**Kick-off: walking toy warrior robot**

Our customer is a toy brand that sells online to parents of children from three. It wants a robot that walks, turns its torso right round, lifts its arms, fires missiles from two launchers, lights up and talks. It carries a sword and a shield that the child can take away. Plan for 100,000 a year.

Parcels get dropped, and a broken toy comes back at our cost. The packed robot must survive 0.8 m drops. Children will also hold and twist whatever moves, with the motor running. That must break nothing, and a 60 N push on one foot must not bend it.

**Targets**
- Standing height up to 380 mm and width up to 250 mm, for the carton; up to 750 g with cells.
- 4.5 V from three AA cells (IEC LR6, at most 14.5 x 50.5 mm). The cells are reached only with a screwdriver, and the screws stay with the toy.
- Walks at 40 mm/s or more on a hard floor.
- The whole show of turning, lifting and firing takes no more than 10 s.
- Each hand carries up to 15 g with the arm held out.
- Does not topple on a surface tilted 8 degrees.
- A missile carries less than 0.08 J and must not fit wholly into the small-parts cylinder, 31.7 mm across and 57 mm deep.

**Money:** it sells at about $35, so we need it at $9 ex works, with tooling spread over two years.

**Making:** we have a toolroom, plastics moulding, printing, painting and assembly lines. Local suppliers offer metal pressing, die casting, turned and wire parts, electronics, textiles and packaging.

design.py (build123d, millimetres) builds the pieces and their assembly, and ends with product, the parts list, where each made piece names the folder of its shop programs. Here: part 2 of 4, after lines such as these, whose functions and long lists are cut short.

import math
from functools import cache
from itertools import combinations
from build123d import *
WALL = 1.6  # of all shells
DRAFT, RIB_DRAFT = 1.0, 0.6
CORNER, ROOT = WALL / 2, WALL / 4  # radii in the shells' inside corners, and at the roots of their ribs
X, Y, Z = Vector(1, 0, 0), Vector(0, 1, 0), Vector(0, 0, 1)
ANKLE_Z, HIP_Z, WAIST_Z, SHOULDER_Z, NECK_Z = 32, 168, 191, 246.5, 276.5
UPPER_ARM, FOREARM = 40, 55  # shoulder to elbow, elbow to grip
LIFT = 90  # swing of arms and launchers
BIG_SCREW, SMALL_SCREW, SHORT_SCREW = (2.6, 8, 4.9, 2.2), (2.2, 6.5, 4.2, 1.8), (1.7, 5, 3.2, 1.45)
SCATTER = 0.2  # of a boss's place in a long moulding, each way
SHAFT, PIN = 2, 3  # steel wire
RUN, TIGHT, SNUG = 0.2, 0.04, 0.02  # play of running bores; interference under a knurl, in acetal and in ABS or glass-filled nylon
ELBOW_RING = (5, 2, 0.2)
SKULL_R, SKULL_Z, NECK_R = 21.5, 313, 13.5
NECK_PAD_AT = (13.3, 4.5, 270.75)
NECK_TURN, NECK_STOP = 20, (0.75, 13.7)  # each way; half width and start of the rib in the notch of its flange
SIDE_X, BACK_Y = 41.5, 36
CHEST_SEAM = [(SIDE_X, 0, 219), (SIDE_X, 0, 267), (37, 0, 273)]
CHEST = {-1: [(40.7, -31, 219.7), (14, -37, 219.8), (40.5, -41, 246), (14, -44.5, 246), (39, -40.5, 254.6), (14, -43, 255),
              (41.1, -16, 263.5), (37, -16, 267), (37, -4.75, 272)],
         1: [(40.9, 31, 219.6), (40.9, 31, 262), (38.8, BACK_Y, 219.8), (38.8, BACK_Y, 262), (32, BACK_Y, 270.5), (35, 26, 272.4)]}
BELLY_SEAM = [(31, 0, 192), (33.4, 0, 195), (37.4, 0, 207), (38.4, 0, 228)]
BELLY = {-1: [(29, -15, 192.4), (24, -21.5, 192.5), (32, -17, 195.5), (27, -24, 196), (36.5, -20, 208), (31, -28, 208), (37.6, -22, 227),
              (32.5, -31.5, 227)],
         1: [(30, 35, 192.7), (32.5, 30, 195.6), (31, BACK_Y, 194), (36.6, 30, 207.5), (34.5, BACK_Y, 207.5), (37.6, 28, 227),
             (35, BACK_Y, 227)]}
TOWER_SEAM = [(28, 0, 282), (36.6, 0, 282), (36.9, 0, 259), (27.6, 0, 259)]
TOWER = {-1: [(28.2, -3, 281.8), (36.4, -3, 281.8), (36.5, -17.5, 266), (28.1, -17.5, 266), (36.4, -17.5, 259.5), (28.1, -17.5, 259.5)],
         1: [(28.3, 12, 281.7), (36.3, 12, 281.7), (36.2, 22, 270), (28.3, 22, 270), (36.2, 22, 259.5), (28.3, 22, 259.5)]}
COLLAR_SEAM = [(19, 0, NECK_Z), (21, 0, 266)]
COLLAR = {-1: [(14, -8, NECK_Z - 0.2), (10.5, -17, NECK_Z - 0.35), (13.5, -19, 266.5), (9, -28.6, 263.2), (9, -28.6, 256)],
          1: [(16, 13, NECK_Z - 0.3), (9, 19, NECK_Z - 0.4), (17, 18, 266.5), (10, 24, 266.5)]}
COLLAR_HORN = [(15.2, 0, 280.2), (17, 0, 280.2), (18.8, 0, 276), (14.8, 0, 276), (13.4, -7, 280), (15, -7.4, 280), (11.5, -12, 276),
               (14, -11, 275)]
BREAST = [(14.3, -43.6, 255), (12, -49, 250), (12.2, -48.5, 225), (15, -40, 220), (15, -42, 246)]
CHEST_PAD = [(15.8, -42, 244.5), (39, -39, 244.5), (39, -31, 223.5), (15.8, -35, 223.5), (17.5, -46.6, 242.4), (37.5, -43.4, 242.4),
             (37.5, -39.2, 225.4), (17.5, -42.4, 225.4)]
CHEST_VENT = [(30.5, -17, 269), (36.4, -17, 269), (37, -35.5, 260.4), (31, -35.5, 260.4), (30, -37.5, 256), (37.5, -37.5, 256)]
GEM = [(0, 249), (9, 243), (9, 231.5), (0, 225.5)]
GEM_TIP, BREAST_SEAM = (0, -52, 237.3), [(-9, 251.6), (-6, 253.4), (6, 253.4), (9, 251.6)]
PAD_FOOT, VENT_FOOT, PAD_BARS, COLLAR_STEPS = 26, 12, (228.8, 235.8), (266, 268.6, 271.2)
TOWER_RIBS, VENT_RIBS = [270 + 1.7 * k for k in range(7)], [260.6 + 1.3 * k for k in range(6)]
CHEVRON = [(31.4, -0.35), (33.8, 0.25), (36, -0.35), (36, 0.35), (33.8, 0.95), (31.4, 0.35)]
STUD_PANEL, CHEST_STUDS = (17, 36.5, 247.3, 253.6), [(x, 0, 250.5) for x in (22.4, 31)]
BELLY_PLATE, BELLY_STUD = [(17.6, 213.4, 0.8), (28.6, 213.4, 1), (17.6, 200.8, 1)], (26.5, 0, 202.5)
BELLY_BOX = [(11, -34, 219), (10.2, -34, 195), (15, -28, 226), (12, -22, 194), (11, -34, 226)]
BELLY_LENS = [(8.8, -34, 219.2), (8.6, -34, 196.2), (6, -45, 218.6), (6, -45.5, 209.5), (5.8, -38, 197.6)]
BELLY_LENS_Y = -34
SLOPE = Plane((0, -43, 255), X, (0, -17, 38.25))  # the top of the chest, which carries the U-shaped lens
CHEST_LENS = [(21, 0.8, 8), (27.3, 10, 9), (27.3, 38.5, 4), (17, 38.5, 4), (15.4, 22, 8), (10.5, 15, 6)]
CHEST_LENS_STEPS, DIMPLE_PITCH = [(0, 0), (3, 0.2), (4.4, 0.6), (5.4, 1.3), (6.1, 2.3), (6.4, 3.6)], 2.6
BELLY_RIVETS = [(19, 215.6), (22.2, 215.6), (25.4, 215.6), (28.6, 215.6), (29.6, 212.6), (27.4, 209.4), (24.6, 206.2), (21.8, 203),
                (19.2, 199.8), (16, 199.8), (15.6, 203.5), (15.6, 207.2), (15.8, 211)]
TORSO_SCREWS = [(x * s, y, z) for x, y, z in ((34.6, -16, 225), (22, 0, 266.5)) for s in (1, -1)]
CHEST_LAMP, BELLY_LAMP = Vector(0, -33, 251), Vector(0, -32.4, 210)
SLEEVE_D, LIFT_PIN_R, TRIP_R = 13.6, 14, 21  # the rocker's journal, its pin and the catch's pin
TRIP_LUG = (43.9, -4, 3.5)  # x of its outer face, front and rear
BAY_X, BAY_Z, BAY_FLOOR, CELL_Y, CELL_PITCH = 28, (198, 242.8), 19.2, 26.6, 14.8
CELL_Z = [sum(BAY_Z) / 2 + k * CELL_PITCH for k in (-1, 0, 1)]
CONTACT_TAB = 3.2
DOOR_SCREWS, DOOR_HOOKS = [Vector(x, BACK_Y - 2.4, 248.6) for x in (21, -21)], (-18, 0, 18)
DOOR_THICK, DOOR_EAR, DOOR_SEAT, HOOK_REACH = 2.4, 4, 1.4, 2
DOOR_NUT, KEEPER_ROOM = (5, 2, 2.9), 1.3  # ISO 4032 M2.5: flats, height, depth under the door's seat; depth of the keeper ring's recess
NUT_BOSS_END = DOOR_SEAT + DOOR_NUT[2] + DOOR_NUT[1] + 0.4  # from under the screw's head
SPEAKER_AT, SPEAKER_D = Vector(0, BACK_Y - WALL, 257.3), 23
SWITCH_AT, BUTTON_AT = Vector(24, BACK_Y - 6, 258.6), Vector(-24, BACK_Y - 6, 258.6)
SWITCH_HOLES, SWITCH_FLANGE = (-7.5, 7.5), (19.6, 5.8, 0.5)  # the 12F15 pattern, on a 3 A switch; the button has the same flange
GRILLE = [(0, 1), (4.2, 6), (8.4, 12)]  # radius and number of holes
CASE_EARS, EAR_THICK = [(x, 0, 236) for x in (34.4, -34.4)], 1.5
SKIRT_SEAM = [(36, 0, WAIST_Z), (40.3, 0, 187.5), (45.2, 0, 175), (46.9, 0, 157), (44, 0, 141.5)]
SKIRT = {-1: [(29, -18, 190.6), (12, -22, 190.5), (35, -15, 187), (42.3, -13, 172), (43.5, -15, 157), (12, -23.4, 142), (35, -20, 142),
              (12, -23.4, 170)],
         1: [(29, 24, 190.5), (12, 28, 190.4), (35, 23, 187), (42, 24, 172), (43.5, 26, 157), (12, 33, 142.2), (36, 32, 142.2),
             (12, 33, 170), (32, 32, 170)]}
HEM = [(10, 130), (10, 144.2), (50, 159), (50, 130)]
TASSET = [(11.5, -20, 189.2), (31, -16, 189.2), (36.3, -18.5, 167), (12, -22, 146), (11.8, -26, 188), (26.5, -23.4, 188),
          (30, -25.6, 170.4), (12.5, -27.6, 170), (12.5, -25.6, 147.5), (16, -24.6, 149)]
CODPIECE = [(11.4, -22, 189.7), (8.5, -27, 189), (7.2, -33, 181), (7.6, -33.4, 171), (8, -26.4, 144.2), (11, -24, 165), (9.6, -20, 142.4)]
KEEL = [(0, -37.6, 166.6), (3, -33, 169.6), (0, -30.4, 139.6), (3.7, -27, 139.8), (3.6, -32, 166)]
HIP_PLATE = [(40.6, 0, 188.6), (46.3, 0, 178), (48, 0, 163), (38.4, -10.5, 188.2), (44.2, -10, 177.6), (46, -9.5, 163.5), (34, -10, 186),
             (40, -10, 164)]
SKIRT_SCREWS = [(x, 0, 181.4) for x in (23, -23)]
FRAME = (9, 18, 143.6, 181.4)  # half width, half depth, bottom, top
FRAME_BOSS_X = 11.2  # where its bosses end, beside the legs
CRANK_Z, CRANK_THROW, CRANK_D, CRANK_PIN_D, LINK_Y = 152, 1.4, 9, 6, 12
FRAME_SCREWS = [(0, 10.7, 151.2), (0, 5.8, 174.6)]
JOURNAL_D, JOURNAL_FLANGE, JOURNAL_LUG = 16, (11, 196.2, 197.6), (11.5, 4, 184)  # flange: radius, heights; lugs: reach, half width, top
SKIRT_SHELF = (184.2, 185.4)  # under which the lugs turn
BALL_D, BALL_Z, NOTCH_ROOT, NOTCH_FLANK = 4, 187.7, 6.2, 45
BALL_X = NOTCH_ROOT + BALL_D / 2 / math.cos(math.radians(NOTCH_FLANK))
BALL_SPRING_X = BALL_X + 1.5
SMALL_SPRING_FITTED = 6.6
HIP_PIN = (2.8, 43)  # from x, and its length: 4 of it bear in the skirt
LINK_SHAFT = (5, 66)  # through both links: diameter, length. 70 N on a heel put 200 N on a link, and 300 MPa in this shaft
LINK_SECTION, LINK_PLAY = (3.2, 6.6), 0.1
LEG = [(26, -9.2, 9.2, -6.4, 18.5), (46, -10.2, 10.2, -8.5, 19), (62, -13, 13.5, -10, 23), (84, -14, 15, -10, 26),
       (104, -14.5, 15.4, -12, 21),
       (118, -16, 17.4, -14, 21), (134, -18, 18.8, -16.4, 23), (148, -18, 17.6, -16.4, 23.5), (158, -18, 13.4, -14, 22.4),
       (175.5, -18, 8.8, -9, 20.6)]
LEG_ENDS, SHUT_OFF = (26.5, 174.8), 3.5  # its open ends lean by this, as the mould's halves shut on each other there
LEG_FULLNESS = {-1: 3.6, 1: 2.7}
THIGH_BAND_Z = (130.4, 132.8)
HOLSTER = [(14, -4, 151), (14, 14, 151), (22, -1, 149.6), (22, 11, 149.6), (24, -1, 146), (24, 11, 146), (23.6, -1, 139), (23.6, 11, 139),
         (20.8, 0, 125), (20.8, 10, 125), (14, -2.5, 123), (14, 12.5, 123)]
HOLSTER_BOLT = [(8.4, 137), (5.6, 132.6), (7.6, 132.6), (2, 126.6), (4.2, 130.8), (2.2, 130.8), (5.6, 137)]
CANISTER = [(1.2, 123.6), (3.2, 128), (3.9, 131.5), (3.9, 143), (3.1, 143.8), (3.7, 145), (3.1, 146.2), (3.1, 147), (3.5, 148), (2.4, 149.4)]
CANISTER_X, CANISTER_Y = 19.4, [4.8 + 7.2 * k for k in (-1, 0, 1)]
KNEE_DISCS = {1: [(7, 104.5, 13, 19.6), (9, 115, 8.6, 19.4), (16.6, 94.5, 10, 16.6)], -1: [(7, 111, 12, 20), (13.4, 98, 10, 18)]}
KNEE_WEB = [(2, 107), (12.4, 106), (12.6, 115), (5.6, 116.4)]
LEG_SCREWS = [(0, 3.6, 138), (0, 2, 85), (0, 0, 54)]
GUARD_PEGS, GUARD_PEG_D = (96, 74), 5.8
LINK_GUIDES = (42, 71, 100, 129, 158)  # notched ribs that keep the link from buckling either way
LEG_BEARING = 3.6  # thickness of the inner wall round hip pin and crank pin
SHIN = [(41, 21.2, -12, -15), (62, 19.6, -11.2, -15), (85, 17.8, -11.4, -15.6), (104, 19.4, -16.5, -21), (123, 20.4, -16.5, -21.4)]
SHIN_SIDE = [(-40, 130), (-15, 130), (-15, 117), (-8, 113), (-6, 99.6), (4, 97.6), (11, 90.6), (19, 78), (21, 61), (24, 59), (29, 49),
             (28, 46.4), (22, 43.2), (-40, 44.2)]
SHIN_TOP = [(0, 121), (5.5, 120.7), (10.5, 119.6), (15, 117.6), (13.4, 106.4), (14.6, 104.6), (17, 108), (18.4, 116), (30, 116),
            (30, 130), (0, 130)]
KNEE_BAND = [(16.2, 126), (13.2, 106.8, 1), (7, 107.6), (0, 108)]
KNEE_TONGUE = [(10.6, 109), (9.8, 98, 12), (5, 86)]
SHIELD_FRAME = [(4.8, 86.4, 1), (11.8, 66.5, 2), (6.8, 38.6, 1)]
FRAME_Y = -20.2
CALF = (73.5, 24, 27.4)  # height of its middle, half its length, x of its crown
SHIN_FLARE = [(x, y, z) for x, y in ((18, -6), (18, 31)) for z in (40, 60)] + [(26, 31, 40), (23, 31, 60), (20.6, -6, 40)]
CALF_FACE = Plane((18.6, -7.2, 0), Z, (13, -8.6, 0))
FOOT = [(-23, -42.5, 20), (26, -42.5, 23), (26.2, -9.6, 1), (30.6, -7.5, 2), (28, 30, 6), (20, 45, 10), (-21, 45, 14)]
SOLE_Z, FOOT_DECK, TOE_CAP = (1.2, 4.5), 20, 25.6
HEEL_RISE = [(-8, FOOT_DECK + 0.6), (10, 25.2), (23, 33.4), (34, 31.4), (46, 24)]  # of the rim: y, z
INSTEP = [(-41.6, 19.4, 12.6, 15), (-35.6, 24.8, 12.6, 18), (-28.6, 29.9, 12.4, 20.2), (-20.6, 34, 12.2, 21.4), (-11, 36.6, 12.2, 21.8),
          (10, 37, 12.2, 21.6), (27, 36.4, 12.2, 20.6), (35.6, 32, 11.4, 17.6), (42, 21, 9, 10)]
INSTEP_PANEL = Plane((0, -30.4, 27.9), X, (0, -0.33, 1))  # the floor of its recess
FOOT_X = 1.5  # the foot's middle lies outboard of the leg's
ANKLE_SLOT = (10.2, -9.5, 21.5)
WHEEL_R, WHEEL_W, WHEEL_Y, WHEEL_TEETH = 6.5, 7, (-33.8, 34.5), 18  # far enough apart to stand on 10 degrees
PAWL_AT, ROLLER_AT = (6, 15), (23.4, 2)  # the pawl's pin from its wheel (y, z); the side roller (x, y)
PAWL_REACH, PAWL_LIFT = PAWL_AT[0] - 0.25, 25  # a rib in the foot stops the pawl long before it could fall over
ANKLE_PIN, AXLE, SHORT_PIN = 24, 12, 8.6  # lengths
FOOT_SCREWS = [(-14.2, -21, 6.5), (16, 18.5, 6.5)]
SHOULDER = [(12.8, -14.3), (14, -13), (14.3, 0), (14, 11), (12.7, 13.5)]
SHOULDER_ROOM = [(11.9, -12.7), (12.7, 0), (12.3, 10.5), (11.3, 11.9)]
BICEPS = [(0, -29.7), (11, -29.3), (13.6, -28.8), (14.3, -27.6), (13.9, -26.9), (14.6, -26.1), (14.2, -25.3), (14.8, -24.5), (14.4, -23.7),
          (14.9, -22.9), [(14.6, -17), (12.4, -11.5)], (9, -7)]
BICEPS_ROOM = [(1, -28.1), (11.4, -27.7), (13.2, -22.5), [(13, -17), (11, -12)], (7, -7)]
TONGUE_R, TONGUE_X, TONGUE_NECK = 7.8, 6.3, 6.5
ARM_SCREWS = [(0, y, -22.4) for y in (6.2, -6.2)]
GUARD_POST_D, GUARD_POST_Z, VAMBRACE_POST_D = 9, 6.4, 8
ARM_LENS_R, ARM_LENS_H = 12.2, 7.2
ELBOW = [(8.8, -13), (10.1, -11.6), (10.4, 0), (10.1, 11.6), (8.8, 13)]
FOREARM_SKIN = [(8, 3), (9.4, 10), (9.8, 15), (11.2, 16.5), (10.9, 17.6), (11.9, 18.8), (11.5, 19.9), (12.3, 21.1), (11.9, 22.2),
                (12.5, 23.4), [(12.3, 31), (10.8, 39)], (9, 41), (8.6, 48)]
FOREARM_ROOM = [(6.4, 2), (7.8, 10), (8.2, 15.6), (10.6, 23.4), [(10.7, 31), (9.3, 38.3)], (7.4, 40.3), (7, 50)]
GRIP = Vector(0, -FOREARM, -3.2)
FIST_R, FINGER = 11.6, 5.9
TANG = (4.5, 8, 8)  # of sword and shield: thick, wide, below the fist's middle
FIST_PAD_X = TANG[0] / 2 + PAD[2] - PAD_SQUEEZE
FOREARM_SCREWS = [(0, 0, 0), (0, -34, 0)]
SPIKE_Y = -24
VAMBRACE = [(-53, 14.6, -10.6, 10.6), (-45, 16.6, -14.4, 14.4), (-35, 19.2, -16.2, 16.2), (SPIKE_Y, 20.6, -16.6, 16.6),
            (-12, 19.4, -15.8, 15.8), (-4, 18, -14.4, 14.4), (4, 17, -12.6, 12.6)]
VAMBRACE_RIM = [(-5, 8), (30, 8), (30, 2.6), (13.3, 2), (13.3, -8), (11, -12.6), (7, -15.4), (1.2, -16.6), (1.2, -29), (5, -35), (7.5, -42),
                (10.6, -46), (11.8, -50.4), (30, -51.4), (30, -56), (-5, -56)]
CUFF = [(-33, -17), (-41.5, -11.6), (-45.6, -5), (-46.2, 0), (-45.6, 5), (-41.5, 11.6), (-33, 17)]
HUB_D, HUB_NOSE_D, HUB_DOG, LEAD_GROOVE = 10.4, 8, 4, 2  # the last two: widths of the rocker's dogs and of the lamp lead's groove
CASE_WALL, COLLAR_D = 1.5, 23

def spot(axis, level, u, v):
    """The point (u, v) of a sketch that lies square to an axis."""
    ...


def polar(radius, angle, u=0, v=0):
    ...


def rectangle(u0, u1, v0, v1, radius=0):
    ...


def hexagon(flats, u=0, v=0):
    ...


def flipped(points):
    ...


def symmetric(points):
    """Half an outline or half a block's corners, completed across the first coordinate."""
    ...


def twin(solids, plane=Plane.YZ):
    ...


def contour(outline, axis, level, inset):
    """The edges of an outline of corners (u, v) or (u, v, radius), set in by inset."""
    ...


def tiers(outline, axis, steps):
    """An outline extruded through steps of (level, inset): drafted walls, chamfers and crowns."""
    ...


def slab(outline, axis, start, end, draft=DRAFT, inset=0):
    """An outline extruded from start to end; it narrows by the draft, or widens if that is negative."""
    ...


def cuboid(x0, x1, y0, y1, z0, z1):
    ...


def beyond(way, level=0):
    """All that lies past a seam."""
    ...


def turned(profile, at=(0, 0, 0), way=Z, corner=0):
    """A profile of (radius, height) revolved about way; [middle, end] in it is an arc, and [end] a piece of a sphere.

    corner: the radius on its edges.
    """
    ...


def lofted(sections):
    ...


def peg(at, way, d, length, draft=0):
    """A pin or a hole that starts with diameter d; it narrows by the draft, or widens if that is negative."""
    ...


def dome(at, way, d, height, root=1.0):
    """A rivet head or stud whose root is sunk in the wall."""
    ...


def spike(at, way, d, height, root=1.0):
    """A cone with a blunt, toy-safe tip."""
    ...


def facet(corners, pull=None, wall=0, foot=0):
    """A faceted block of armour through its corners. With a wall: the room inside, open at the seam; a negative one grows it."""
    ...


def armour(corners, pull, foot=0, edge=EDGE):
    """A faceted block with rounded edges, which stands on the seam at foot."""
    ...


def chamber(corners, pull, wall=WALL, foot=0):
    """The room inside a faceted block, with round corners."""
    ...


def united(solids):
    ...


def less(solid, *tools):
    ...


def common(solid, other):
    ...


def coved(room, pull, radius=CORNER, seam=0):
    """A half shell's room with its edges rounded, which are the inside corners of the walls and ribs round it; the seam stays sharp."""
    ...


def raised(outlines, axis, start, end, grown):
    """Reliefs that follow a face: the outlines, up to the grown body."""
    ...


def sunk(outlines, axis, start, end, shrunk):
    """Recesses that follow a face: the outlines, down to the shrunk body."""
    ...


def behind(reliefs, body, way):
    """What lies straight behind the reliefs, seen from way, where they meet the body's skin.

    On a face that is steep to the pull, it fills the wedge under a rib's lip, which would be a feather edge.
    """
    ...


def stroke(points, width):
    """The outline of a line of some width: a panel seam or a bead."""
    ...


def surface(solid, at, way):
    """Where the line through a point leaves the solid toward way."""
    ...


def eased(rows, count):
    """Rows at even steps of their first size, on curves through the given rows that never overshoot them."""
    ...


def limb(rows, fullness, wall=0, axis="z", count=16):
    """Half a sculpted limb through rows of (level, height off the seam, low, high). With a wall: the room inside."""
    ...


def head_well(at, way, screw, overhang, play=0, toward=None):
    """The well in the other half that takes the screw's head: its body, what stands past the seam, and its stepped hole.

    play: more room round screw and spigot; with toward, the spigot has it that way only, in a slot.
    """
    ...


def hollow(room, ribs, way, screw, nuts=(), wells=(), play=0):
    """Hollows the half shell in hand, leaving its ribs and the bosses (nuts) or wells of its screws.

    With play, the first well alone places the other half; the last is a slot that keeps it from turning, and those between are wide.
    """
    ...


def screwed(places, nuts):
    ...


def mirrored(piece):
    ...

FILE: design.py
# ---------------------------------------------------------------- Torso


def torso_blocks(side):
    tower = TOWER_SEAM + TOWER[side]
    blocks = [symmetric(CHEST_SEAM + CHEST[side]), symmetric(BELLY_SEAM + BELLY[side]), tower, flipped(tower),
              symmetric(COLLAR_SEAM + COLLAR[side])]
    return blocks + [symmetric(BREAST), symmetric(BELLY_BOX)] * (side < 0)


def torso_openings(side):
    """Seats of neck, gearbox collar and rockers, and the slots in which the rockers' pins swing."""
    low, reach = SHOULDER_Z + LIFT_PIN_R * math.cos(math.radians(LIFT / 2)), LIFT_PIN_R * math.sin(math.radians(LIFT / 2))
    slot = slab(rectangle(36, 46, low - 2, SHOULDER_Z + LIFT_PIN_R + 2.1), "y", -side, (reach + 2.1) * side)
    return [peg((0, 0, 272), Z, 2 * NECK_R + RUN, 4.6), peg((0, 0, 188), Z, COLLAR_D + 2 * RUN, 8),
            *twin([peg((36, 0, SHOULDER_Z), X, SLEEVE_D + RUN, 10), slot])]


def trip_lug():
    """Its rear pushes the catch's pin as the launcher comes level; its front stops the launcher behind the shoulder"""
    (tall, front, rear), low, high = TRIP_LUG, SHOULDER_Z + TRIP_R - 2.4, SHOULDER_Z + TRIP_R + 1.4
    plan = [(39, front), (tall - 0.2, front), (tall, 0), (tall - 0.1, rear), (SIDE_X + 0.15, rear), (SIDE_X + 0.1, -0.1), (39, -0.1)]
    return slab(plan, "z", low, high, 0) & slab(rectangle(30, 50, low + 0.1, high - 0.1), "y", front, 4, -RIB_DRAFT)


def make_chest():
    """Front half of the torso, with its armour, vents and rivets, and the seats of two lamps."""
    blocks = torso_blocks(-1)
    chest, belly, tower, _, collar, breast, _ = blocks
    grown = lambda block, height, foot=0: facet(block, -Y, -height, foot)
    with BuildPart() as shell:
        add([armour(chest, -Y), armour(belly, -Y)])
        under_chest = shell.edges().filter_by_position(Axis.Z, CHEST[-1][0][2] - 1, CHEST[-1][0][2] + 1)
        fillet(under_chest.sort_by(SortBy.LENGTH)[-1], CORNER)  # the crease over the belly
        add([armour(b, -Y) for b in blocks[2:]]
            + twin([facet(COLLAR_HORN, -Y), armour(CHEST_PAD, -Y, PAD_FOOT), grown(CHEST_VENT, 0, VENT_FOOT)]))
        # ribbed shoulder vents, bars on the chest pads, riveted belly plates, steps in the collar
        trim = raised([rectangle(29.3, 35.2, z, z + 0.9) for z in TOWER_RIBS], "y", -2, -20, grown(tower, 0.7))
        chevrons, vent = [[(x, z + up) for x, up in CHEVRON] for z in VENT_RIBS], grown(CHEST_VENT, 0.5, VENT_FOOT)
        vent_ribs = raised(chevrons, "y", -14, -40, vent)
        trim += united(vent_ribs + behind(vent_ribs, vent, Z)).solids()
        trim += raised([rectangle(19, 36.3, z, z + 3.4) for z in PAD_BARS], "y", -36, -50, grown(CHEST_PAD, 0.9, PAD_FOOT))
        trim += raised([BELLY_PLATE], "y", -20, -36, grown(belly, 0.5))
        plain = facet(belly, -Y)
        trim += [dome(surface(plain, (x, 0, z), -Y), -Y, 1.5, 0.7) for x, z in BELLY_RIVETS]
        trim += [dome(surface(plain, BELLY_STUD, -Y), -Y, 4.4, 1.8)]
        add(twin(trim) + raised([rectangle(-5, 5, z, z + 0.9) for z in COLLAR_STEPS], "y", -14, -40, grown(collar, 0.6)))
        # stud panels beside the breast, and the cut gem on it
        panel_floor = grown(chest, -0.6)
        add(twin(sunk([rectangle(*STUD_PANEL)], "y", -30, -50, panel_floor)), mode=Mode.SUBTRACT)
        add(twin([dome(surface(panel_floor, at, -Y), -Y, 4.8, 2.3, 0.6) for at in CHEST_STUDS]))
        add(facet([(x, -48.4, z) for x, z in symmetric(GEM)] + [GEM_TIP], -Y, 0, 48))
        add(sunk([stroke(BREAST_SEAM, 0.7)], "y", -42, -50, grown(breast, -0.4)), mode=Mode.SUBTRACT)
        # the launchers' trip lugs, the wall, the lamps' seats and the neck's dish
        add(twin([trip_lug()]))
        trunk = united([chamber(chest, -Y), chamber(belly, -Y)])
        room = united([trunk, *(chamber(b, -Y) for b in blocks[2:]), *twin([chamber(CHEST_PAD, -Y, WALL, PAD_FOOT)])])
        trough = slab(rectangle(-3.8, 3.8, CHEST_LAMP.Z - 3.8, CHEST_LAMP.Z), "y", CHEST_LAMP.Y - 1, -50, -RIB_DRAFT)
        hollow(room, [trough], -Y, BIG_SCREW, nuts=TORSO_SCREWS)
        lamp_holes = [peg(BELLY_LAMP + Y, -Y, 5.05, 6), peg(CHEST_LAMP, -Y, 5.2, 9, 0.6), SLOPE.location * cuboid(-14, 14, 4.5, 12, -3, 1)]
        add(torso_openings(-1) + lamp_holes + [turned([(14, NECK_Z + 0.05), (14.8, NECK_Z + 0.3), (15, 283)])], mode=Mode.SUBTRACT)
    return shell.part


def switch_screws():
    return [at + X * x for at in (SWITCH_AT, BUTTON_AT) for x in SWITCH_HOLES]


def back_ribs():
    """What stands inside the back: battery bay, seats of door, switches, speaker and neck pads, the gearbox's posts"""
    (low, high), (door_x, door_y, door_z) = BAY_Z, DOOR_SCREWS[0]
    (low_x, _, low_z), (high_x, _, high_z), (ear_x, _, ear_z) = TORSO_SCREWS[0], TORSO_SCREWS[2], CASE_EARS[0]
    bay_wall = slab(rectangle(-BAY_X, BAY_X, low, high), "y", BAY_FLOOR - 1.4, 40, -RIB_DRAFT, -1.4)
    door_ledge = slab(rectangle(-BAY_X - 2.6, BAY_X + 2.6, low - 2.4, high + 2.4), "y", BACK_Y - 3, 40, 0)
    door_bosses = twin([peg(DOOR_SCREWS[0], -Y, 9, NUT_BOSS_END, RIB_DRAFT),
                        slab(rectangle(door_x - 5.6, door_x + 5.6, high, door_z + 5.6, 2), "y", door_y - 3, 40, -RIB_DRAFT),
                        slab(rectangle(door_x - 3, door_x + 3, high, door_z), "y", door_y - 6.4, 40, -RIB_DRAFT)])
    switch_posts = [peg(at, Y, 4, 6, -RIB_DRAFT) for at in switch_screws()]
    posts = [peg((x, EAR_THICK, z), Y, 5.3, 40, -RIB_DRAFT) for x, _, z in CASE_EARS]
    speaker_ring = less(peg(SPEAKER_AT + Y, -Y, SPEAKER_D + 2.6, 3.8), peg(SPEAKER_AT + Y, -Y, SPEAKER_D + 0.1, 5))
    ties = [(rectangle(low_x, 42, 219.6, low_z + 2.8), 0.2), (rectangle(BAY_X, low_x, low_z - 2.8, low_z + 2.8), BAY_FLOOR - 1.2),
            (rectangle(high_x - 2.8, high_x + 2.8, high_z, 274), 0.2), (rectangle(ear_x, 42, ear_z - 0.7, ear_z + 0.7), EAR_THICK + 0.2)]
    ties += [(rectangle(10.6, 20, NECK_PAD_AT[2] - 1.2, NECK_PAD_AT[2]), 0.3), (rectangle(17.4, 20, NECK_PAD_AT[2] - 1.2, 274), 0.3)]
    neck_stop = cuboid(-NECK_STOP[0], NECK_STOP[0], NECK_STOP[1], 22, 273, 276)
    return [bay_wall, door_ledge, *door_bosses, *switch_posts, *posts, speaker_ring,
            *twin([slab(tie, "y", start, 40, -RIB_DRAFT) for tie, start in ties]), neck_stop]


def make_back():
    """Rear half of the torso, with battery bay, speaker grille and the windows of switch and button"""
    blocks, (x, y, z) = torso_blocks(1), SWITCH_AT
    with BuildPart() as shell:
        add([armour(b, Y) for b in blocks])
        hollow(united([chamber(b, Y) for b in blocks]), back_ribs(), -Y, BIG_SCREW, wells=TORSO_SCREWS, play=SCATTER)
        grille = [peg(SPEAKER_AT + spot("y", -1, *polar(r, a)), Y, 1.8, 4) for r, count in GRILLE for a in range(0, 360, 360 // count)]
        # the bay's corners are round, but for where the contacts stand on its floor
        bay = [coved(slab(rectangle(-BAY_X, BAY_X, *BAY_Z, 1.2), "y", BAY_FLOOR, 40, -RIB_DRAFT), -Y, seam=-BACK_Y),
               slab(rectangle(-BAY_X, BAY_X, CELL_Z[0] - 5.6, CELL_Z[2] + 5.6), "y", BAY_FLOOR, BAY_FLOOR + 2, -RIB_DRAFT),
               slab(door_outline(), "y", BACK_Y - WALL, 40, 0, -0.15)]
        windows = [cuboid(x - 3.3, x + 3.3, y, y + 8, z - 1.8, z + 1.8), peg(BUTTON_AT, Y, 5.6, 8)]
        # under each ear of the door: its seat, the keeper ring's recess and, from inside, the pocket of a steel nut
        flats, _, sunk_by = DOOR_NUT
        steps = [(DOOR_EAR + 0.3, -4), (DOOR_EAR + 0.2, 0), (2.2, 0), (2.2, KEEPER_ROOM), (1.4, KEEPER_ROOM), (1.4, sunk_by + 1)]
        pilots = [peg(Vector(at) + Y, Y, 2.14, 14, RIB_DRAFT) for at in CASE_EARS]
        for at in DOOR_SCREWS:
            seat, pocket = at.Y - DOOR_SEAT - sunk_by, hexagon(flats - 2 * SNUG, at.X, at.Z)
            pilots += [turned(steps, at - Y * DOOR_SEAT, -Y), tiers(pocket, "y", [(seat, 0), (seat - 2, 0), (seat - 2.6, -0.45)])]
        pilots += [peg(at, Y, 1.4, 5.05, RIB_DRAFT) for at in switch_screws()]
        add(torso_openings(1) + grille + bay + windows + pilots + bay_slots(), mode=Mode.SUBTRACT)
    return shell.part


def bay_slots():
    """Slots in the bay's floor for the contacts' tabs, and for the door's hooks."""
    tabs = [cuboid(s * (BAY_X - 1), s * BAY_X, BAY_FLOOR - 3, BAY_FLOOR + 1, z - CONTACT_TAB / 2, z + CONTACT_TAB / 2) for s in (1, -1)
            for z in CELL_Z]
    return tabs + [slab(rectangle(x - 3, x + 3, BAY_Z[0] - 2.6, BAY_Z[0] + 0.2), "y", BACK_Y - WALL, BAY_FLOOR - 2, -RIB_DRAFT)
                   for x in DOOR_HOOKS]


def door_outline():
    (x, _, z), ear, high = DOOR_SCREWS[0], DOOR_EAR + 0.2, BAY_Z[1] + 1.2
    return symmetric([(BAY_X + 1.2, BAY_Z[0] - 1.2), (BAY_X + 1.2, high), (x + ear, high), (x + ear, z + ear, ear - 0.2),
                      (x - ear, z + ear, ear - 0.2), (x - ear, high)])


def make_chest_lens():
    """Amber U over the chest lamp, with a honeycomb of dimples inside."""
    outline, ceiling = symmetric(CHEST_LENS), 4.9
    field = Face(Wire(contour(outline, "z", ceiling, 4.2)))
    grid = [Vector((k + row % 2 / 2) * DIMPLE_PITCH, (row + 0.4) * DIMPLE_PITCH * 0.87, ceiling) for row in range(15) for k in range(-9, 9)]
    with BuildPart() as lens:
        add(tiers(outline, "z", CHEST_LENS_STEPS))
        add(coved(tiers(outline, "z", [(-1, 1.3), (3.4, 1.6), (ceiling, 3.2)]), Z), mode=Mode.SUBTRACT)
        add([peg(at - Z * 0.2, Z, 2.4, 0.5, 50) for at in grid if field.is_inside(at)], mode=Mode.SUBTRACT)
    return lens.part

def make_belly_lens():
    """Faceted amber window over the belly lamp."""
    corners = symmetric(BELLY_LENS)
    with BuildPart() as lens:
        add(armour(corners, -Y, -BELLY_LENS_Y))
        add(sunk([rectangle(-4, 4, 211, 217.2), rectangle(-4, 4, 200, 207.5)], "y", -36, -50, facet(corners, -Y, 0.3, -BELLY_LENS_Y)),
            mode=Mode.SUBTRACT)
        add(chamber(corners, -Y, 1.4, -BELLY_LENS_Y), mode=Mode.SUBTRACT)
    return lens.part


# ---------------------------------------------------------------- Pelvis


def skirt_half(side):
    """The front (-1) or rear (1) half of the skirt; the two shut in the hip frame, the hip pins' ends and the waist journal."""
    pull, deep, spring_end = Y * side, FRAME[1], BALL_SPRING_X + SMALL_SPRING_FITTED
    rib = lambda outline, start=0: slab(outline, "y", start * side, 40 * side, -RIB_DRAFT)
    this_side = lambda corners: [(x, -y * side + (8 if side > 0 and y < -14 else 0), z) for x, y, z in corners]
    skirt, tasset, hip_plate = symmetric(SKIRT_SEAM + SKIRT[side]), this_side(TASSET), this_side(HIP_PLATE)
    blocks = [skirt, tasset, flipped(tasset), hip_plate, flipped(hip_plate)] + [symmetric(CODPIECE)] * (side < 0)
    # ribs seat the ball, its spring and the hip pins' ends, retain the journal and hold the hip frame
    shelf = JOURNAL_D / 2 + 3
    ribs = [rib(rectangle(shelf - 2.6, shelf, SKIRT_SHELF[0], 190.2)), rib(rectangle(spring_end - 1.4, spring_end + 1.2, 183, 190.2)),
            rib(rectangle(spring_end - 1.3, SKIRT_SCREWS[0][0], SKIRT_SCREWS[0][2], 184))]
    ribs += twin([rib(rectangle(sum(HIP_PIN) - 4, 48, HIP_Z - 3.6, HIP_Z + 3.6))])
    ribs += [rib(rectangle(-shelf, shelf, *SKIRT_SHELF)), *(rib(rectangle(-10.4, 10.4, z, z + 1.2), deep + 0.05) for z in (172.5, 177))]
    with BuildPart() as half:
        add([armour(b, pull, 0, 0.8) for b in blocks])
        add(twin(raised([rectangle(38.4 + 1.9 * k, 50, z, z + 1) for k, z in enumerate((181, 174.5, 168))], "y", 0, 14 * side,
                        facet(hip_plate, pull, -0.5))))
        if side < 0:  # the step on the codpiece, keel, louvres, ribbed recesses and rivets
            add(raised([rectangle(-6.4, 6.4, 179.4, 188.4)], "y", -25, -36, facet(symmetric(CODPIECE), pull, -0.9)))
            plate, louvre = facet(tasset, pull, 0.7), [(29, 167), (25.4, 168.4), (15.8, 155), (18.4, 152.4)]
            add([armour(symmetric(KEEL), pull, 0, 0.6), *twin(raised([louvre], "y", -18, -32, facet(tasset, pull, -1)))])
            add(twin(sunk([[(13.2, 187), (19.4, 187), (19, 176), (13.8, 170.6)]], "y", -23, -32, plate)
                     + sunk([stroke([(26.2 - 2.3 * k, 166 - 3.2 * k), (24.8 - 2.3 * k, 164 - 3.2 * k)], 1.5) for k in range(4)], "y", -20,
                            -32, facet(tasset, pull, -0.4)))
                + sunk([rectangle(-6, 6, 177, 178.2)], "y", -30, -36, facet(symmetric(CODPIECE), pull, 0.5)), mode=Mode.SUBTRACT)
            add(twin(raised([rectangle(12.9, 19.8, z, z + 1.1) for z in (176.5, 178.7, 180.9, 183.1, 185.3)], "y", -23, -32,
                            facet(tasset, pull, 0.2))
                     + [dome(surface(facet(tasset, pull), (14.6, 0, 151.4), pull), pull, 2, 0.7)]))
        rooms = [chamber(b, pull) for b in blocks]
        rooms += [common(facet(symmetric(KEEL), pull, 1.5, 19), slab(rectangle(-9, 9, 143.6, 172), "y", -15, -40))] * (side < 0)
        hollow(united(rooms), ribs, -Y, BIG_SCREW, **screwed(SKIRT_SCREWS, side < 0))
        ball_seat = turned([((BALL_D + RUN) / 2, 7), ((BALL_D + RUN) / 2, BALL_X + 3), (1.85, BALL_X + 3), (1.85, spring_end)],
                           (0, 0, BALL_Z), X)
        holes = [slab(HEM, "y", -side, 40 * side, -DRAFT), peg((41, 0, HIP_Z), X, PIN + 0.05, sum(HIP_PIN) - 40.8)]
        add([peg((0, 0, SKIRT_SHELF[0] - 1), Z, JOURNAL_D + RUN, 10), ball_seat, *twin(holes)], mode=Mode.SUBTRACT)
    return half.part


def make_skirt_front():
    return skirt_half(-1)


def make_skirt_back():
    return skirt_half(1)


def make_hip_frame():
    """Half the frame that carries cranks, walking shaft, hip pins and link shaft."""
    wide, deep, bottom, top = FRAME
    outline, link_d = rectangle(-deep, deep, bottom, top, 3), LINK_SHAFT[0]
    boss = lambda y, z, d, end=FRAME_BOSS_X: peg((wide - 0.5, y, z), X, d, end - wide + 0.5, DRAFT)
    seat = lambda y, d, start, end: turned([((d - SNUG) / 2, start), ((d - SNUG) / 2, end), (d / 2 + 0.005, end + 0.1),
                                            (d / 2 + 0.05, FRAME_BOSS_X - 0.3), (d / 2 + 0.3, FRAME_BOSS_X)], (0, y, HIP_Z), X)
    ribs = [peg((HIP_PIN[0] - 1.2, 0, HIP_Z), X, 5.8, 9, -RIB_DRAFT),
            slab(rectangle(-5, 5, CRANK_Z + 8.4, CRANK_Z + 9.8), "x", 0, wide, -RIB_DRAFT)]
    with BuildPart() as frame:
        add([slab(outline, "x", 0, wide), boss(0, HIP_Z, 6), boss(0, CRANK_Z, CRANK_D + 3, FRAME_BOSS_X - 0.3),
             *(boss(y, HIP_Z, link_d + 3.2) for y in (LINK_Y, -LINK_Y))])
        hollow(coved(slab(outline, "x", -1, wide - WALL, inset=WALL), X), ribs, X, BIG_SCREW, nuts=FRAME_SCREWS)
        for at in FRAME_SCREWS:
            well, _, hole = head_well(Vector(0, -at[1], at[2]), -X, BIG_SCREW, 0)
            add(common(well, cuboid(0, wide - 0.5, -deep, deep, bottom, top)))
            add(hole, mode=Mode.SUBTRACT)
        add([seat(0, PIN, HIP_PIN[0], 6), *(seat(y, link_d, wide - WALL - 1, FRAME_BOSS_X - 0.6) for y in (LINK_Y, -LINK_Y)),
             peg((wide - WALL - 1, 0, CRANK_Z), X, CRANK_D + RUN + 0.02, 6, RIB_DRAFT), peg((0, 0, CRANK_Z + 5), Z, SHAFT + RUN, 40)],
            mode=Mode.SUBTRACT)
    return frame.part


# ---------------------------------------------------------------- Legs and feet


def leg_rows(side):
    return [(z, outer if side > 0 else inner, front, rear) for z, inner, outer, front, rear in LEG]


def canister(y):
    """Round on the outer side, and drafted back to the thigh."""
    outline = [(y + r, z) for r, z in symmetric(CANISTER)]
    return [common(turned(CANISTER, (CANISTER_X, y, 0)), beyond(X, CANISTER_X)), slab(outline, "x", CANISTER_X, 12, -RIB_DRAFT)]


def leg_ends(side):
    """All that lies between the open ends of a leg's half."""
    return slab(rectangle(-30, 40, *LEG_ENDS), "x", -side, 25 * side, SHUT_OFF)


def link_guides(side):
    """Notched ribs that keep the link from buckling"""
    thick, wide = LINK_SECTION
    notch = [(side * x, LINK_Y + s * (wide / 2 + y)) for x, y, s in ((-1, 1.4, -1), (thick / 2 + 0.3, 0.2, -1),
                                                                     (thick / 2 + 0.3, 0.2, 1), (-1, 1.4, 1))]
    return [less(slab(rectangle(LINK_Y - wide / 2 - 2.1, 30, z, z + 1.2), "x", 0, 30 * side, -RIB_DRAFT),
                 slab(notch, "z", z - 1, z + 2, 0)) for z in LINK_GUIDES]


@cache
def leg_half(side, canisters=False):
    """The outer (1) or inner (-1) half of a left leg, from hip to ankle."""
    pull, rows, full = X * side, leg_rows(side), LEG_FULLNESS[side]
    disc = lambda y, z, d, high, wall: turned([(d / 2 + 0.3 - wall, 1), (d / 2 - wall, high - 1.2 - wall / 2),
                                               (d / 2 - 1.2 - wall / 2, high - wall)], (0, y, z), pull, wall / 4)
    grown = limb(rows, full, -0.7)
    with BuildPart() as half:
        add([common(limb(rows, full), leg_ends(side)), *(disc(*k, 0) for k in KNEE_DISCS[side])])
        # beads round the thigh, and a strap with two buckles down its front
        beads = [rectangle(-20, 35, z - 0.5, z + 0.5) for z in THIGH_BAND_Z]
        if canisters:
            beads = [rectangle(-20, 35, 120.4, 121.4), rectangle(-5, 4, 118, 119)]
        add(raised(beads, "x", 0, 22 * side, grown))
        add(raised([rectangle(-20, -8, 119, 146)], "x", 0, 2.4 * side, limb(rows, full, -0.9)))
        add(raised([rectangle(-20, -8, z, z + 2.2) for z in (122.5, 139.5)], "x", 0, 5 * side, limb(rows, full, -0.45)))
        rooms = [disc(*k, WALL) for k in KNEE_DISCS[side]]
        if canisters:
            backing = slab(rectangle(CANISTER_Y[0], CANISTER_Y[-1], 127, 149), "x", CANISTER_X, 12, -RIB_DRAFT)
            add([backing, *(solid for y in CANISTER_Y for solid in canister(y))])
            rooms += [coved(slab(rectangle(y - 1.5, y + 1.5, 128, 147.4, 1), "x", 10, CANISTER_X + 1.2), X, ROOT, 10) for y in CANISTER_Y]
        elif side > 0:  # the holster on its pad, with flap, stud and bolt
            add([armour(HOLSTER, pull, 12, 2.2), *raised([rectangle(-6, 15, 123.6, 150.4, 1)], "x", 8, 24, limb(rows, full, -1.1))])
            add(sunk([rectangle(-6, 16, 138.6, 139.4)], "x", 20.4, 26, facet(HOLSTER, pull, 0.4, 12)), mode=Mode.SUBTRACT)
            add([dome((23.75, 5, 142.6), X, 2.4, 0.8), *raised([HOLSTER_BOLT], "x", 18, 26, facet(HOLSTER, pull, -0.5, 12))])
            rooms.append(chamber(HOLSTER, pull, WALL, 6))
        if side > 0:  # the hip's boss, the web between the knee discs, and their rings
            add([peg((8, 0, HIP_Z), X, 6.5, 4, DRAFT), slab(KNEE_WEB, "x", 12, 18, 4)])
            add([turned([(d / 4 + 0.4, -0.4), (d / 4 + 0.5, 1)], (high, y, z), X).cut(peg((high - 1, y, z), X, d / 2 - 0.8, 3))
                 for y, z, d, high in KNEE_DISCS[side]], mode=Mode.SUBTRACT)
        else:  # panel seams
            add(sunk([stroke([(-5, 134.5), (-5, 145), (12, 145), (12, 134.5)], 0.7),
                      stroke([(-4, 128.5), (-4, 121), (11, 121), (11, 128.5)], 0.7)], "x", -12, -22, limb(rows, full, 0.4)),
                mode=Mode.SUBTRACT)
        # the link's guides, rounded at their roots, and the inner wall's bearings for hip pin and crank pin
        ribs, inner = link_guides(side), -LEG[-1][1]
        rooms.append(coved(less(limb(rows, full, WALL), *ribs), pull, ROOT, LINK_SECTION[0]))
        slot = lambda y, z, wide, high, start=7: slab(rectangle(y - wide / 2, y + wide / 2, z - high / 2, z + high / 2, wide / 2 - 0.1), "x",
                                                      start * side, 22 * side, -RIB_DRAFT)
        crank_slot = (CRANK_PIN_D + RUN, CRANK_PIN_D + 2 * CRANK_THROW + 1.2)
        if side < 0:
            ribs += [slot(0, CRANK_Z, *(size + 2 * WALL for size in crank_slot), inner - LEG_BEARING),
                     peg((LEG_BEARING - inner, 0, HIP_Z), -X, 6.5, 8, -RIB_DRAFT)]
        hollow(united(rooms), ribs, X, BIG_SCREW, **screwed(LEG_SCREWS, side > 0), play=SCATTER)
        # pivots of hip and ankle, slots for the link's pins and the crank pin, and the guard's holes
        holes = [peg((6 * side, 0, z), pull, PIN + RUN - 0.05, 16, -0.5) for z in (HIP_Z, ANKLE_Z)] + [slot(LINK_Y, ANKLE_Z, 3.8, 6)]
        holes += [peg((0, -4, z), -Y, GUARD_PEG_D + 0.15, 12) for z in GUARD_PEGS]
        add(holes + [slot(LINK_Y, HIP_Z, LINK_SHAFT[0] + 0.8, LINK_SHAFT[0] + 3), slot(0, CRANK_Z, *crank_slot, 13)] * (side < 0),
            mode=Mode.SUBTRACT)
    return half.part


def make_left_leg_outer():
    return leg_half(1, canisters=True)


def make_left_leg_inner():
    return leg_half(-1)


def make_right_leg_outer():
    return mirrored(leg_half(1))


def make_right_leg_inner():
    return mirrored(leg_half(-1))


def make_leg_link():
    """Second side of the parallelogram that keeps the sole level"""
    (thick, wide), length = LINK_SECTION, HIP_Z - ANKLE_Z
    eyes = [(0, LINK_SHAFT[0] / 2, 0.6), (-length, PIN / 2, 0.4)]  # height, radius of the pin, lead-in
    with BuildPart() as link:
        add(slab(rectangle(-wide / 2, wide / 2, -length, 0), "x", -thick / 2, thick / 2, 0))
        add([turned([(r + 1.8, -3), (r + 1.9, 0), (r + 1.8, 3)], (0, 0, z), X) for z, r, _ in eyes])
        add([turned([(r + lead, -3), (r + LINK_PLAY / 2, lead - 3), (r + LINK_PLAY / 2, 3 - lead), (r + lead, 3)], (0, 0, z), X)
             for z, r, lead in eyes], mode=Mode.SUBTRACT)
    return link.part


def shin(wall=0):
    """The shin guard's bowed front, its round corners and its two flanks, which open to the rear."""
    sections, radius = [], 3 - wall / 2
    for z, wide, corner, middle in eased(SHIN, 10):
        wide, corner, middle = wide - wall, corner + wall * 0.8, middle + wall
        right = [(wide - radius, corner - 0.35 * radius), (wide - 0.28 * radius, corner + 0.1 * radius), (wide, corner + 0.9 * radius),
                 (wide + 1.3, 45 + (wall > 0))]
        a, b, c, d, e, f, g, h = (Vector(x, y, z) for x, y in symmetric(right))
        sections.append(Wire([Edge.make_three_point_arc(h, (0, middle, z), a), Edge.make_three_point_arc(a, b, c),
                              *Wire.make_polygon([c, d, e, f], False).edges(), Edge.make_three_point_arc(f, g, h)]))
    return lofted(sections)


def calf(wall=0, face=None):
    """The swelling on the outer flank: a round rim behind a sloping face."""
    middle, half, crown = CALF
    radius = (half * half + (crown - 17) ** 2) / (2 * (crown - 17))
    rim = peg((crown - radius, 44, middle), -Y, 2 * (radius - wall + 0.6), 60, DRAFT)
    return less(common(rim, beyond(X, 16.8 - 2.8 * (wall > 0))), CALF_FACE.location * beyond(Z, -(wall if face is None else face)))


def shin_guard():
    """Wraps the left shin; its two pegs are cemented into the leg's seam."""
    frame, band, middle = symmetric(SHIELD_FRAME), symmetric(KNEE_BAND), CALF[0]
    with BuildPart() as guard:
        add([common(united([shin(), calf(), facet(SHIN_FLARE)]), slab(SHIN_SIDE, "x", -40, 40, 0)),
             tiers(frame, "y", [(-13, -0.5), (FRAME_Y + 0.8, -0.1), (FRAME_Y, 0.5)]),
             slab(symmetric([(12.5, 68.6), (15, 64.5, 1), (9.2, 44.3)]), "y", -11.5, FRAME_Y + 2.6, 4)])
        add(raised([band], "y", -12, -28, shin(-3.6)))
        add(raised([symmetric(KNEE_TONGUE)], "y", -12, -26, shin(-1.6)))
        pockets = [[(21, middle + s * 1.3), (25.2, middle + s * 1.3), (21, middle + s * 13)] for s in (1, -1)]
        add([slab(frame, "y", FRAME_Y + 1.2, FRAME_Y - 1, -10, 3.2), *sunk(pockets, "y", 8, -10, calf(0, 1))], mode=Mode.SUBTRACT)
        band_room = common(slab(band, "y", -12, -32, DRAFT, WALL), shin(WALL - 3.6))
        room = united([shin(WALL), calf(WALL, WALL + 0.6), facet(SHIN_FLARE).translate(-X * WALL), band_room,
                       slab([p[:2] for p in frame], "y", -9, FRAME_Y + 2.6, 4, 1.3)])
        hollow(room, [peg((0, -8, z), -Y, GUARD_PEG_D, 20, -RIB_DRAFT) for z in GUARD_PEGS], Y, BIG_SCREW)
        add([slab(symmetric(SHIN_TOP[:-1]), "y", -12, -35, -DRAFT),
             *(peg((0, -7, z), -Y, GUARD_PEG_D - 2.8, 9.4, DRAFT) for z in GUARD_PEGS)], mode=Mode.SUBTRACT)
    return guard.part


def make_left_shin_guard():
    return shin_guard()


def make_right_shin_guard():
    return mirrored(shin_guard())


def foot_cores():
    """The ankle pins' holes, which are formed from the inner side."""
    wide = ANKLE_SLOT[0]
    return [turned([(1.75, -26), (1.55, -wide - 1.9), ((PIN - SNUG) / 2, -wide - 1.7), ((PIN - SNUG) / 2, wide + 1.9)], (0, y, ANKLE_Z), X)
            for y in (0, LINK_Y)]


def instep(wall=0):
    sections, deck = [], FOOT_DECK - 4 - (wall > 0)
    for y, top, narrow, wide in eased(INSTEP, 12):
        top, narrow, wide = top - wall * (1.05 + (y / 52) ** 2), narrow - 0.6 * wall, wide - 1.2 * wall
        sections.append(Wire.make_polygon([(FOOT_X - wide, y, deck), (-narrow, y, top), (narrow + 0.6, y, top), (FOOT_X + wide, y, deck)]))
    return lofted(sections)


def under_heel_rise(lift=0, ahead=0, corner=0):
    """All that lies below the rim, which sweeps up toward heel and toe."""
    start, middle, peak, *rear = [(y - ahead, z + lift) for y, z in HEEL_RISE]
    with BuildPart() as block:
        with BuildSketch(Plane.YZ.offset(-40)) as side_view:
            with BuildLine():
                ThreePointArc(start, middle, peak)
                Polyline(peak, *rear, (46, 0), (-46, 0), (-46, TOE_CAP + lift), start)
            make_face()
            if corner:
                fillet(side_view.vertices().filter_by_position(Axis.X, -40, 40), corner)
        extrude(amount=80, dir=X)
    return block.solid()


def foot_room():
    """Under the rim and under the instep, with round corners."""
    seam, taper = SOLE_Z[1], lambda low, high: tiers(FOOT, "z", [(SOLE_Z[1] - 1, WALL + low), (35, WALL + high)])
    under_rim = coved(common(taper(-2.15, 3.6), under_heel_rise(-WALL, corner=3)), Z, seam=seam)
    return united([common(under_rim, taper(0, 1.1)),
                   common(coved(instep(WALL), Z, seam=FOOT_DECK - 4), tiers(FOOT, "z", [(seam, 0.8 + WALL), (40, 1.6 + WALL)]))])


@cache
def foot():
    """The left boot's upper: rim, instep and the slot in which leg and link hinge."""
    seam, (wide, front, rear) = SOLE_Z[1], ANKLE_SLOT
    rim = common(tiers(FOOT, "z", [(seam, 0), (FOOT_DECK - 2, 0.5), (35, 3.6)]), under_heel_rise())
    with BuildPart() as upper:
        add([rim, common(instep(), tiers(FOOT, "z", [(seam, 0.8), (40, 1.6)]))])
        add(common(common(instep(-1.2), under_heel_rise(1.6, 7)), cuboid(-30, 30, -13, 24, 17, 40)))
        add(less(slab(symmetric([(6.4, -30.4), (8, -20.6)]), "z", 25, 40, -3), INSTEP_PANEL.location * beyond(-Z)), mode=Mode.SUBTRACT)
        seats = twin([slab(rectangle(wide - 1, 22, y - 2.8, y + 2.8), "z", ANKLE_Z - 2.8, 40, -RIB_DRAFT) for y in (0, LINK_Y)])
        tip_y, tip_z = polar(PAWL_REACH, 180 - PAWL_LIFT, *PAWL_AT)  # of a pawl at its stop, from its wheel
        seats += [slab(rectangle(FOOT_X - 2.5, FOOT_X + 2.5, y + tip_y - 0.8, y + tip_y + 0.6), "z", tip_z, 40, -RIB_DRAFT) for y in WHEEL_Y]
        panel = common(slab(rectangle(-9.6, 9.6, -34, -19), "z", 24, 40, -DRAFT), INSTEP_PANEL.location * beyond(Z, -WALL))
        hollow(foot_room(), [*seats, panel], Z, BIG_SCREW, nuts=FOOT_SCREWS)
        add([slab(rectangle(-wide, wide, front, rear, 1), "z", ANKLE_Z - 5, 40, -RIB_DRAFT), *foot_cores()], mode=Mode.SUBTRACT)
    return upper.part


def make_left_foot():
    return foot()


def make_right_foot():
    return mirrored(foot())


def sole_cores():
    """The holes for the pins of wheels, pawls and roller, which are formed from the outer side."""
    pins = [(FOOT_X - AXLE / 2, y + dy, z) for y in WHEEL_Y
            for dy, z in ((0, WHEEL_R), PAWL_AT)] + [(ROLLER_AT[0] - SHORT_PIN / 2, ROLLER_AT[1], WHEEL_R)]
    return [peg(at, X, SHAFT - SNUG, AXLE + 0.2) for at in pins]


def sole():
    """Black sole with two ratchet wheels in line and a roller in its bulge."""
    bottom, seam = SOLE_Z
    bays = [(FOOT_X, y, WHEEL_W / 2 + 0.4) for y in WHEEL_Y] + [(*ROLLER_AT, 2.1)]
    with BuildPart() as plate:
        add([tiers(FOOT, "z", [(bottom, 0.8), (bottom + 0.6, 0.2), (seam, 0.1)]), slab(FOOT, "z", seam, seam + 0.9, 3, WALL + 0.15)])
        add(coved(slab(FOOT, "z", bottom + WALL, seam + 2, -DRAFT, WALL + 1.3), -Z, seam=-seam), mode=Mode.SUBTRACT)
        for x, y, half in bays:
            back, top = (PAWL_AT[0] + 2.2, PAWL_AT[1] + 2.8) if y in WHEEL_Y else (3.4, WHEEL_R + 3)
            add([slab(rectangle(x + s * half, x + s * (half + 1.6), y - 3.4, y + back), "z", bottom + 1, top, 0.6) for s in (1, -1)])
        wells = [head_well(Vector(at), Z, BIG_SCREW, at[2] - bottom - 1.5) for at in FOOT_SCREWS]
        add([w[1] for w in wells])
        windows = [cuboid(x - half, x + half, y - WHEEL_R - 0.6, y + WHEEL_R + 0.9, 0, 6) for x, y, half in bays]
        add([*(w[2] for w in wells), *windows, *sole_cores()], mode=Mode.SUBTRACT)
    return plate.part


def make_left_sole():
    return sole()


def make_right_sole():
    return mirrored(sole())


def bore(d, start, end, way=X):
    """A bore with a lead-in at both ends."""
    return turned([(d / 2 + 0.3, start), (d / 2, start + 0.3), (d / 2, end - 0.3), (d / 2 + 0.3, end)], way=way)


def wheel_cores(half):
    """Rings cored out of both faces of a wheel."""
    return twin([less(peg((0.8, 0, 0), X, 8.4, half, -2), peg((0.8, 0, 0), X, 5, half, 2))])


def make_foot_wheel():
    """Its ribs grip the floor and are the ratchet too"""
    step = 360 / WHEEL_TEETH
    ribs = [polar(r, 90 + step * (k + share) - 1) for k in range(WHEEL_TEETH)
            for r, share in ((WHEEL_R - 0.8, 0), (WHEEL_R, 0), (WHEEL_R, 0.35))]
    with BuildPart() as wheel:
        add(slab(ribs, "x", -WHEEL_W / 2, WHEEL_W / 2, 0))
        add([*wheel_cores(WHEEL_W / 2), bore(SHAFT + RUN, -WHEEL_W / 2, WHEEL_W / 2)], mode=Mode.SUBTRACT)
    return wheel.part


def make_side_roller():
    with BuildPart() as roller:
        add(turned([(WHEEL_R - 0.4, -1.8), (WHEEL_R, -1), (WHEEL_R, 1), (WHEEL_R - 0.4, 1.8)], way=X))
        add(bore(SHAFT + RUN, -1.8, 1.8), mode=Mode.SUBTRACT)
    return roller.part


def make_pawl():
    """Lies on its wheel by its own weight and lets it roll forward only"""
    reach, drop = PAWL_REACH, PAWL_AT[1] - 2 * WHEEL_R + 0.75
    with BuildPart() as pawl:
        add([turned([(2.1, -3.5), (2.2, 0), (2.1, 3.5)], way=X),
             slab([(0, 2), (0, -1.4), (-reach + 2.6, -drop + 1.1), (-reach, -drop), (-reach, 0)], "x", -1.5, 1.5, 0)])
        add(bore(SHAFT + RUN, -3.5, 3.5), mode=Mode.SUBTRACT)
    return pawl.part


# ---------------------------------------------------------------- Arms


def tongue_neck(side, wall=0):
    """Joins the upper arm to the eye that turns between the forearm's cheeks."""
    return slab(rectangle(-TONGUE_NECK, TONGUE_NECK, -UPPER_ARM, -22), "x", -side * (wall > 0), side * (TONGUE_X - wall), 0.6, wall)


def upper_arm_half(side):
    """Alike front and rear, so that each half serves both arms."""
    pull, elbow = X * side, Vector(0, 0, -UPPER_ARM)
    strap = lambda grown: turned([(14 + grown, -28.6), (14.9 + grown, -22.9), [(14.6 + grown, -17), (12.4 + grown, -11.5)]])
    with BuildPart() as half:
        add([turned(SHOULDER, way=X), turned(BICEPS), peg(elbow, pull, 2 * TONGUE_R, TONGUE_X, DRAFT), tongue_neck(side),
             *raised([rectangle(-20, 20, -28, -12)], "x", 0, 2.6 * side, strap(0.5))])
        add(beyond(-pull), mode=Mode.SUBTRACT)
        room = united([turned(SHOULDER_ROOM, way=X, corner=CORNER), turned(BICEPS_ROOM, corner=CORNER), coved(tongue_neck(side, WALL), pull)])
        pivot = 2 * BIG_SCREW[0] + 0.5 if side > 0 else BIG_SCREW[2] + 3.2
        gussets = twin([slab(rectangle(TONGUE_NECK - 1.2, TONGUE_NECK, -29, ARM_SCREWS[0][2]), "x", 0, 15 * side, -RIB_DRAFT)], Plane.XZ)
        cradle = twin([slab(rectangle(2.8, 4, GUARD_POST_Z, 13), "x", 0, 13, -RIB_DRAFT)], Plane.XZ) * (side > 0)
        hollow(room, [peg(elbow, pull, 12, 8, -RIB_DRAFT), *gussets, *cradle], X, SMALL_SCREW, **screwed(ARM_SCREWS, side > 0))
        holes = [peg(elbow - pull, pull, pivot - 0.05, 9, -RIB_DRAFT), peg((0, 0, GUARD_POST_Z - 1), Z, GUARD_POST_D + 0.25, 12),
                 peg((10 * side, 0, 0), pull, 5.05 if side > 0 else HUB_NOSE_D + RUN, 6)]
        add(holes, mode=Mode.SUBTRACT)
        if side > 0:  # the seat of the elbow's O-ring, which grips the forearm's boss; the eye's coring; the lens's spigot
            seat = peg(elbow, X, 2 * BIG_SCREW[0] + 0.1 + 2 * ELBOW_RING[1] * (1 - ELBOW_RING[2]), ELBOW_RING[1] + 0.5)
            add([seat, less(peg(elbow + X * 3.8, X, 12.4, 3, -2), peg(elbow + X * 3.8, X, 8.6, 3, 2))], mode=Mode.SUBTRACT)
            add(less(peg((SHOULDER[-1][1], 0, 0), X, 2 * ARM_LENS_R - 2.9, 1, 3), peg((13, 0, 0), X, 2 * ARM_LENS_R - 5.3, 3)))
    return half.part


def make_upper_arm_outer():
    return upper_arm_half(1)


def make_upper_arm_inner():
    return upper_arm_half(-1)


def make_arm_lens():
    """Amber dome with a chequered face."""
    cap = lambda wall, start=0: turned([(ARM_LENS_R - wall, start), (ARM_LENS_R - 0.1 - wall, 1.6),
                                        [(11.4 - wall, 3.1 - wall * 0.4), (9.6 - wall * 0.6, 4.5 - wall * 0.9)], [(0, ARM_LENS_H - wall)]],
                                       way=X)
    lines = [rectangle(k - 0.3, k + 0.3, -w, w) for k, w in ((-6, 7), (-2, 9), (2, 9), (6, 7))]
    with BuildPart() as lens:
        add(cap(0))
        add([cap(1.35, -1), *sunk(lines + [[(v, u) for u, v, _ in line] for line in lines], "x", 2, 9, cap(0.3))], mode=Mode.SUBTRACT)
    return lens.part


def palm(wall=0):
    return turned([(0, wall - 11.8), (7 - wall / 2, wall - 11.2), [(10.4 - wall, -6.4), (11.4 - wall, 0)],
                   [(10.4 - wall, 6.4), (7 - wall / 2, 11.6 - wall)], (0, 12.2 - wall)], GRIP + Y * 5)


def fist():
    fingers = [(1, -2 * FINGER - 0.9), (FIST_R - 4, -2 * FINGER - 0.6), (FIST_R - 2, -2 * FINGER)]
    for k in range(4):
        radius = FIST_R - 0.7 * (k == 0)
        fingers.append([(radius, (k - 1.5) * FINGER), (FIST_R - 1.5 - 0.6 * (k == 3), (k - 1) * FINGER)])
    return [turned(fingers + [(FIST_R - 4, 2 * FINGER + 0.4), (1, 2 * FINGER + 0.7)], GRIP), palm()]

def forearm_half(side):
    """The outer (1) or inner (-1) half of the left forearm with its fist."""
    pull, (thick, wide, _) = X * side, TANG
    thumb = turned([(0, -6.4), [(3.7, -2.4)], (3.5, 4), [(0, 7.2)]], GRIP + (-8, 2.4, 5.6), -Y)
    fist_room = [turned([(1, 0.7 - 2 * FINGER), (FIST_R - 4.6, 1 - 2 * FINGER), (FIST_R - 3.2, -8.4), (FIST_R - 2.9, 0),
                         (FIST_R - 3.2, 8.4), (FIST_R - 4.6, 2 * FINGER - 1.2), (1, 2 * FINGER - 0.9)], GRIP), palm(WALL)]
    with BuildPart() as half:
        add([turned(ELBOW, way=X), turned(FOREARM_SKIN, way=-Y), *fist()] + [thumb] * (side < 0))
        add(beyond(-pull), mode=Mode.SUBTRACT)
        add(sunk([rectangle(GRIP.Y - 5.3, GRIP.Y - 4.7, -15, 7)], "x", 5 * side, 14 * side,
                 turned([(FIST_R - 1, -20), (FIST_R - 1, 20)], GRIP)), mode=Mode.SUBTRACT)
        elbow_room = peg((-side, 0, 0), pull, 14.8, ELBOW[-1][1] - WALL + 1, DRAFT)
        socket = [slab(rectangle(GRIP.Y - wide / 2 - 1.3, GRIP.Y + wide / 2 + 1.3, z, z + 1.3), "x", 0, 14 * side, -RIB_DRAFT)
                  for z in (GRIP.Z - 6, GRIP.Z + 3)]
        socket += [slab(rectangle(GRIP.Y + y - 1, GRIP.Y + y + 1, GRIP.Z - 5, GRIP.Z + 3.5), "x", FIST_PAD_X, 14, -RIB_DRAFT)
                   for y in (2, -2) if side > 0]
        rooms = [elbow_room, turned(FOREARM_ROOM, way=-Y), *fist_room]
        hollow(united(rooms), socket, X, BIG_SCREW, **screwed(FOREARM_SCREWS, side > 0))
        # room for the upper arm's tongue, whose neck stops the elbow at both ends, and the weapon's slot
        sweep = [(-TONGUE_NECK, 4.6), (-TONGUE_NECK, 16), (16, 16), (16, -TONGUE_NECK), (4.6, -TONGUE_NECK), (4.6, 4.6)]
        ring = less(peg((0, 0, 0), pull, 2 * TONGUE_R + 0.6, TONGUE_X + RUN / 2, RIB_DRAFT), peg((-side, 0, 0), pull, 8.4, 14, -RIB_DRAFT))
        slot = Pos(GRIP) * slab(rectangle(-thick / 2, thick / 2, -wide / 2, wide / 2), "z", -9, 16, 0, -RUN / 2)
        add([slab(sweep, "x", 0, (TONGUE_X + RUN / 2) * side, RIB_DRAFT), ring, slot]
            + [peg((8, SPIKE_Y, 0), X, VAMBRACE_POST_D + 0.2, 8)] * (side > 0), mode=Mode.SUBTRACT)
    return half.part


def make_left_forearm_outer():
    return forearm_half(1)


def make_left_forearm_inner():
    return forearm_half(-1)


def make_right_forearm_outer():
    return mirrored(forearm_half(1))


def make_right_forearm_inner():
    return mirrored(forearm_half(-1))


def make_forearm_guard():
    """Spiked shell over the outer side of either forearm."""
    skin = lambda wall: limb(VAMBRACE, 2.3, wall, "y", 10)
    crown, both_edges = VAMBRACE[3][1], lambda line: [line, [(y, -z) for y, z in line]]
    creases = [stroke(line, 0.9) for line in both_edges([(-24.6, 8.4), (-31, 14)])]
    with BuildPart() as guard:
        add([skin(0), spike((crown + 0.8, SPIKE_Y, 0), X, 7.2, 7.8), peg((crown - 1.5, SPIKE_Y, 0), X, 10.6, 2.3, 14)])
        add(raised([stroke(CUFF, 3.6), *both_edges([(-23, 13), (-15.6, 12.6), (-15.6, 19), (-23, 19)]), rectangle(-9, -1, -3, 3)], "x", 0,
                   24, skin(-1.3)))
        add(sunk([*creases, rectangle(-39.6, -31.6, -0.8, 0.8, 0.6)], "x", 2, 24, skin(0.5)), mode=Mode.SUBTRACT)
        add(slab(VAMBRACE_RIM, "z", -22, 22, 0), mode=Mode.SUBTRACT)
        hollow(skin(WALL), [peg((9.8, SPIKE_Y, 0), X, VAMBRACE_POST_D, 12, -RIB_DRAFT)], X, BIG_SCREW)
        add(turned([(2.7, 9), (2.55, crown - 1), (1.4, crown), (1.3, crown + 5)], (0, SPIKE_Y, 0), X), mode=Mode.SUBTRACT)
    return guard.part
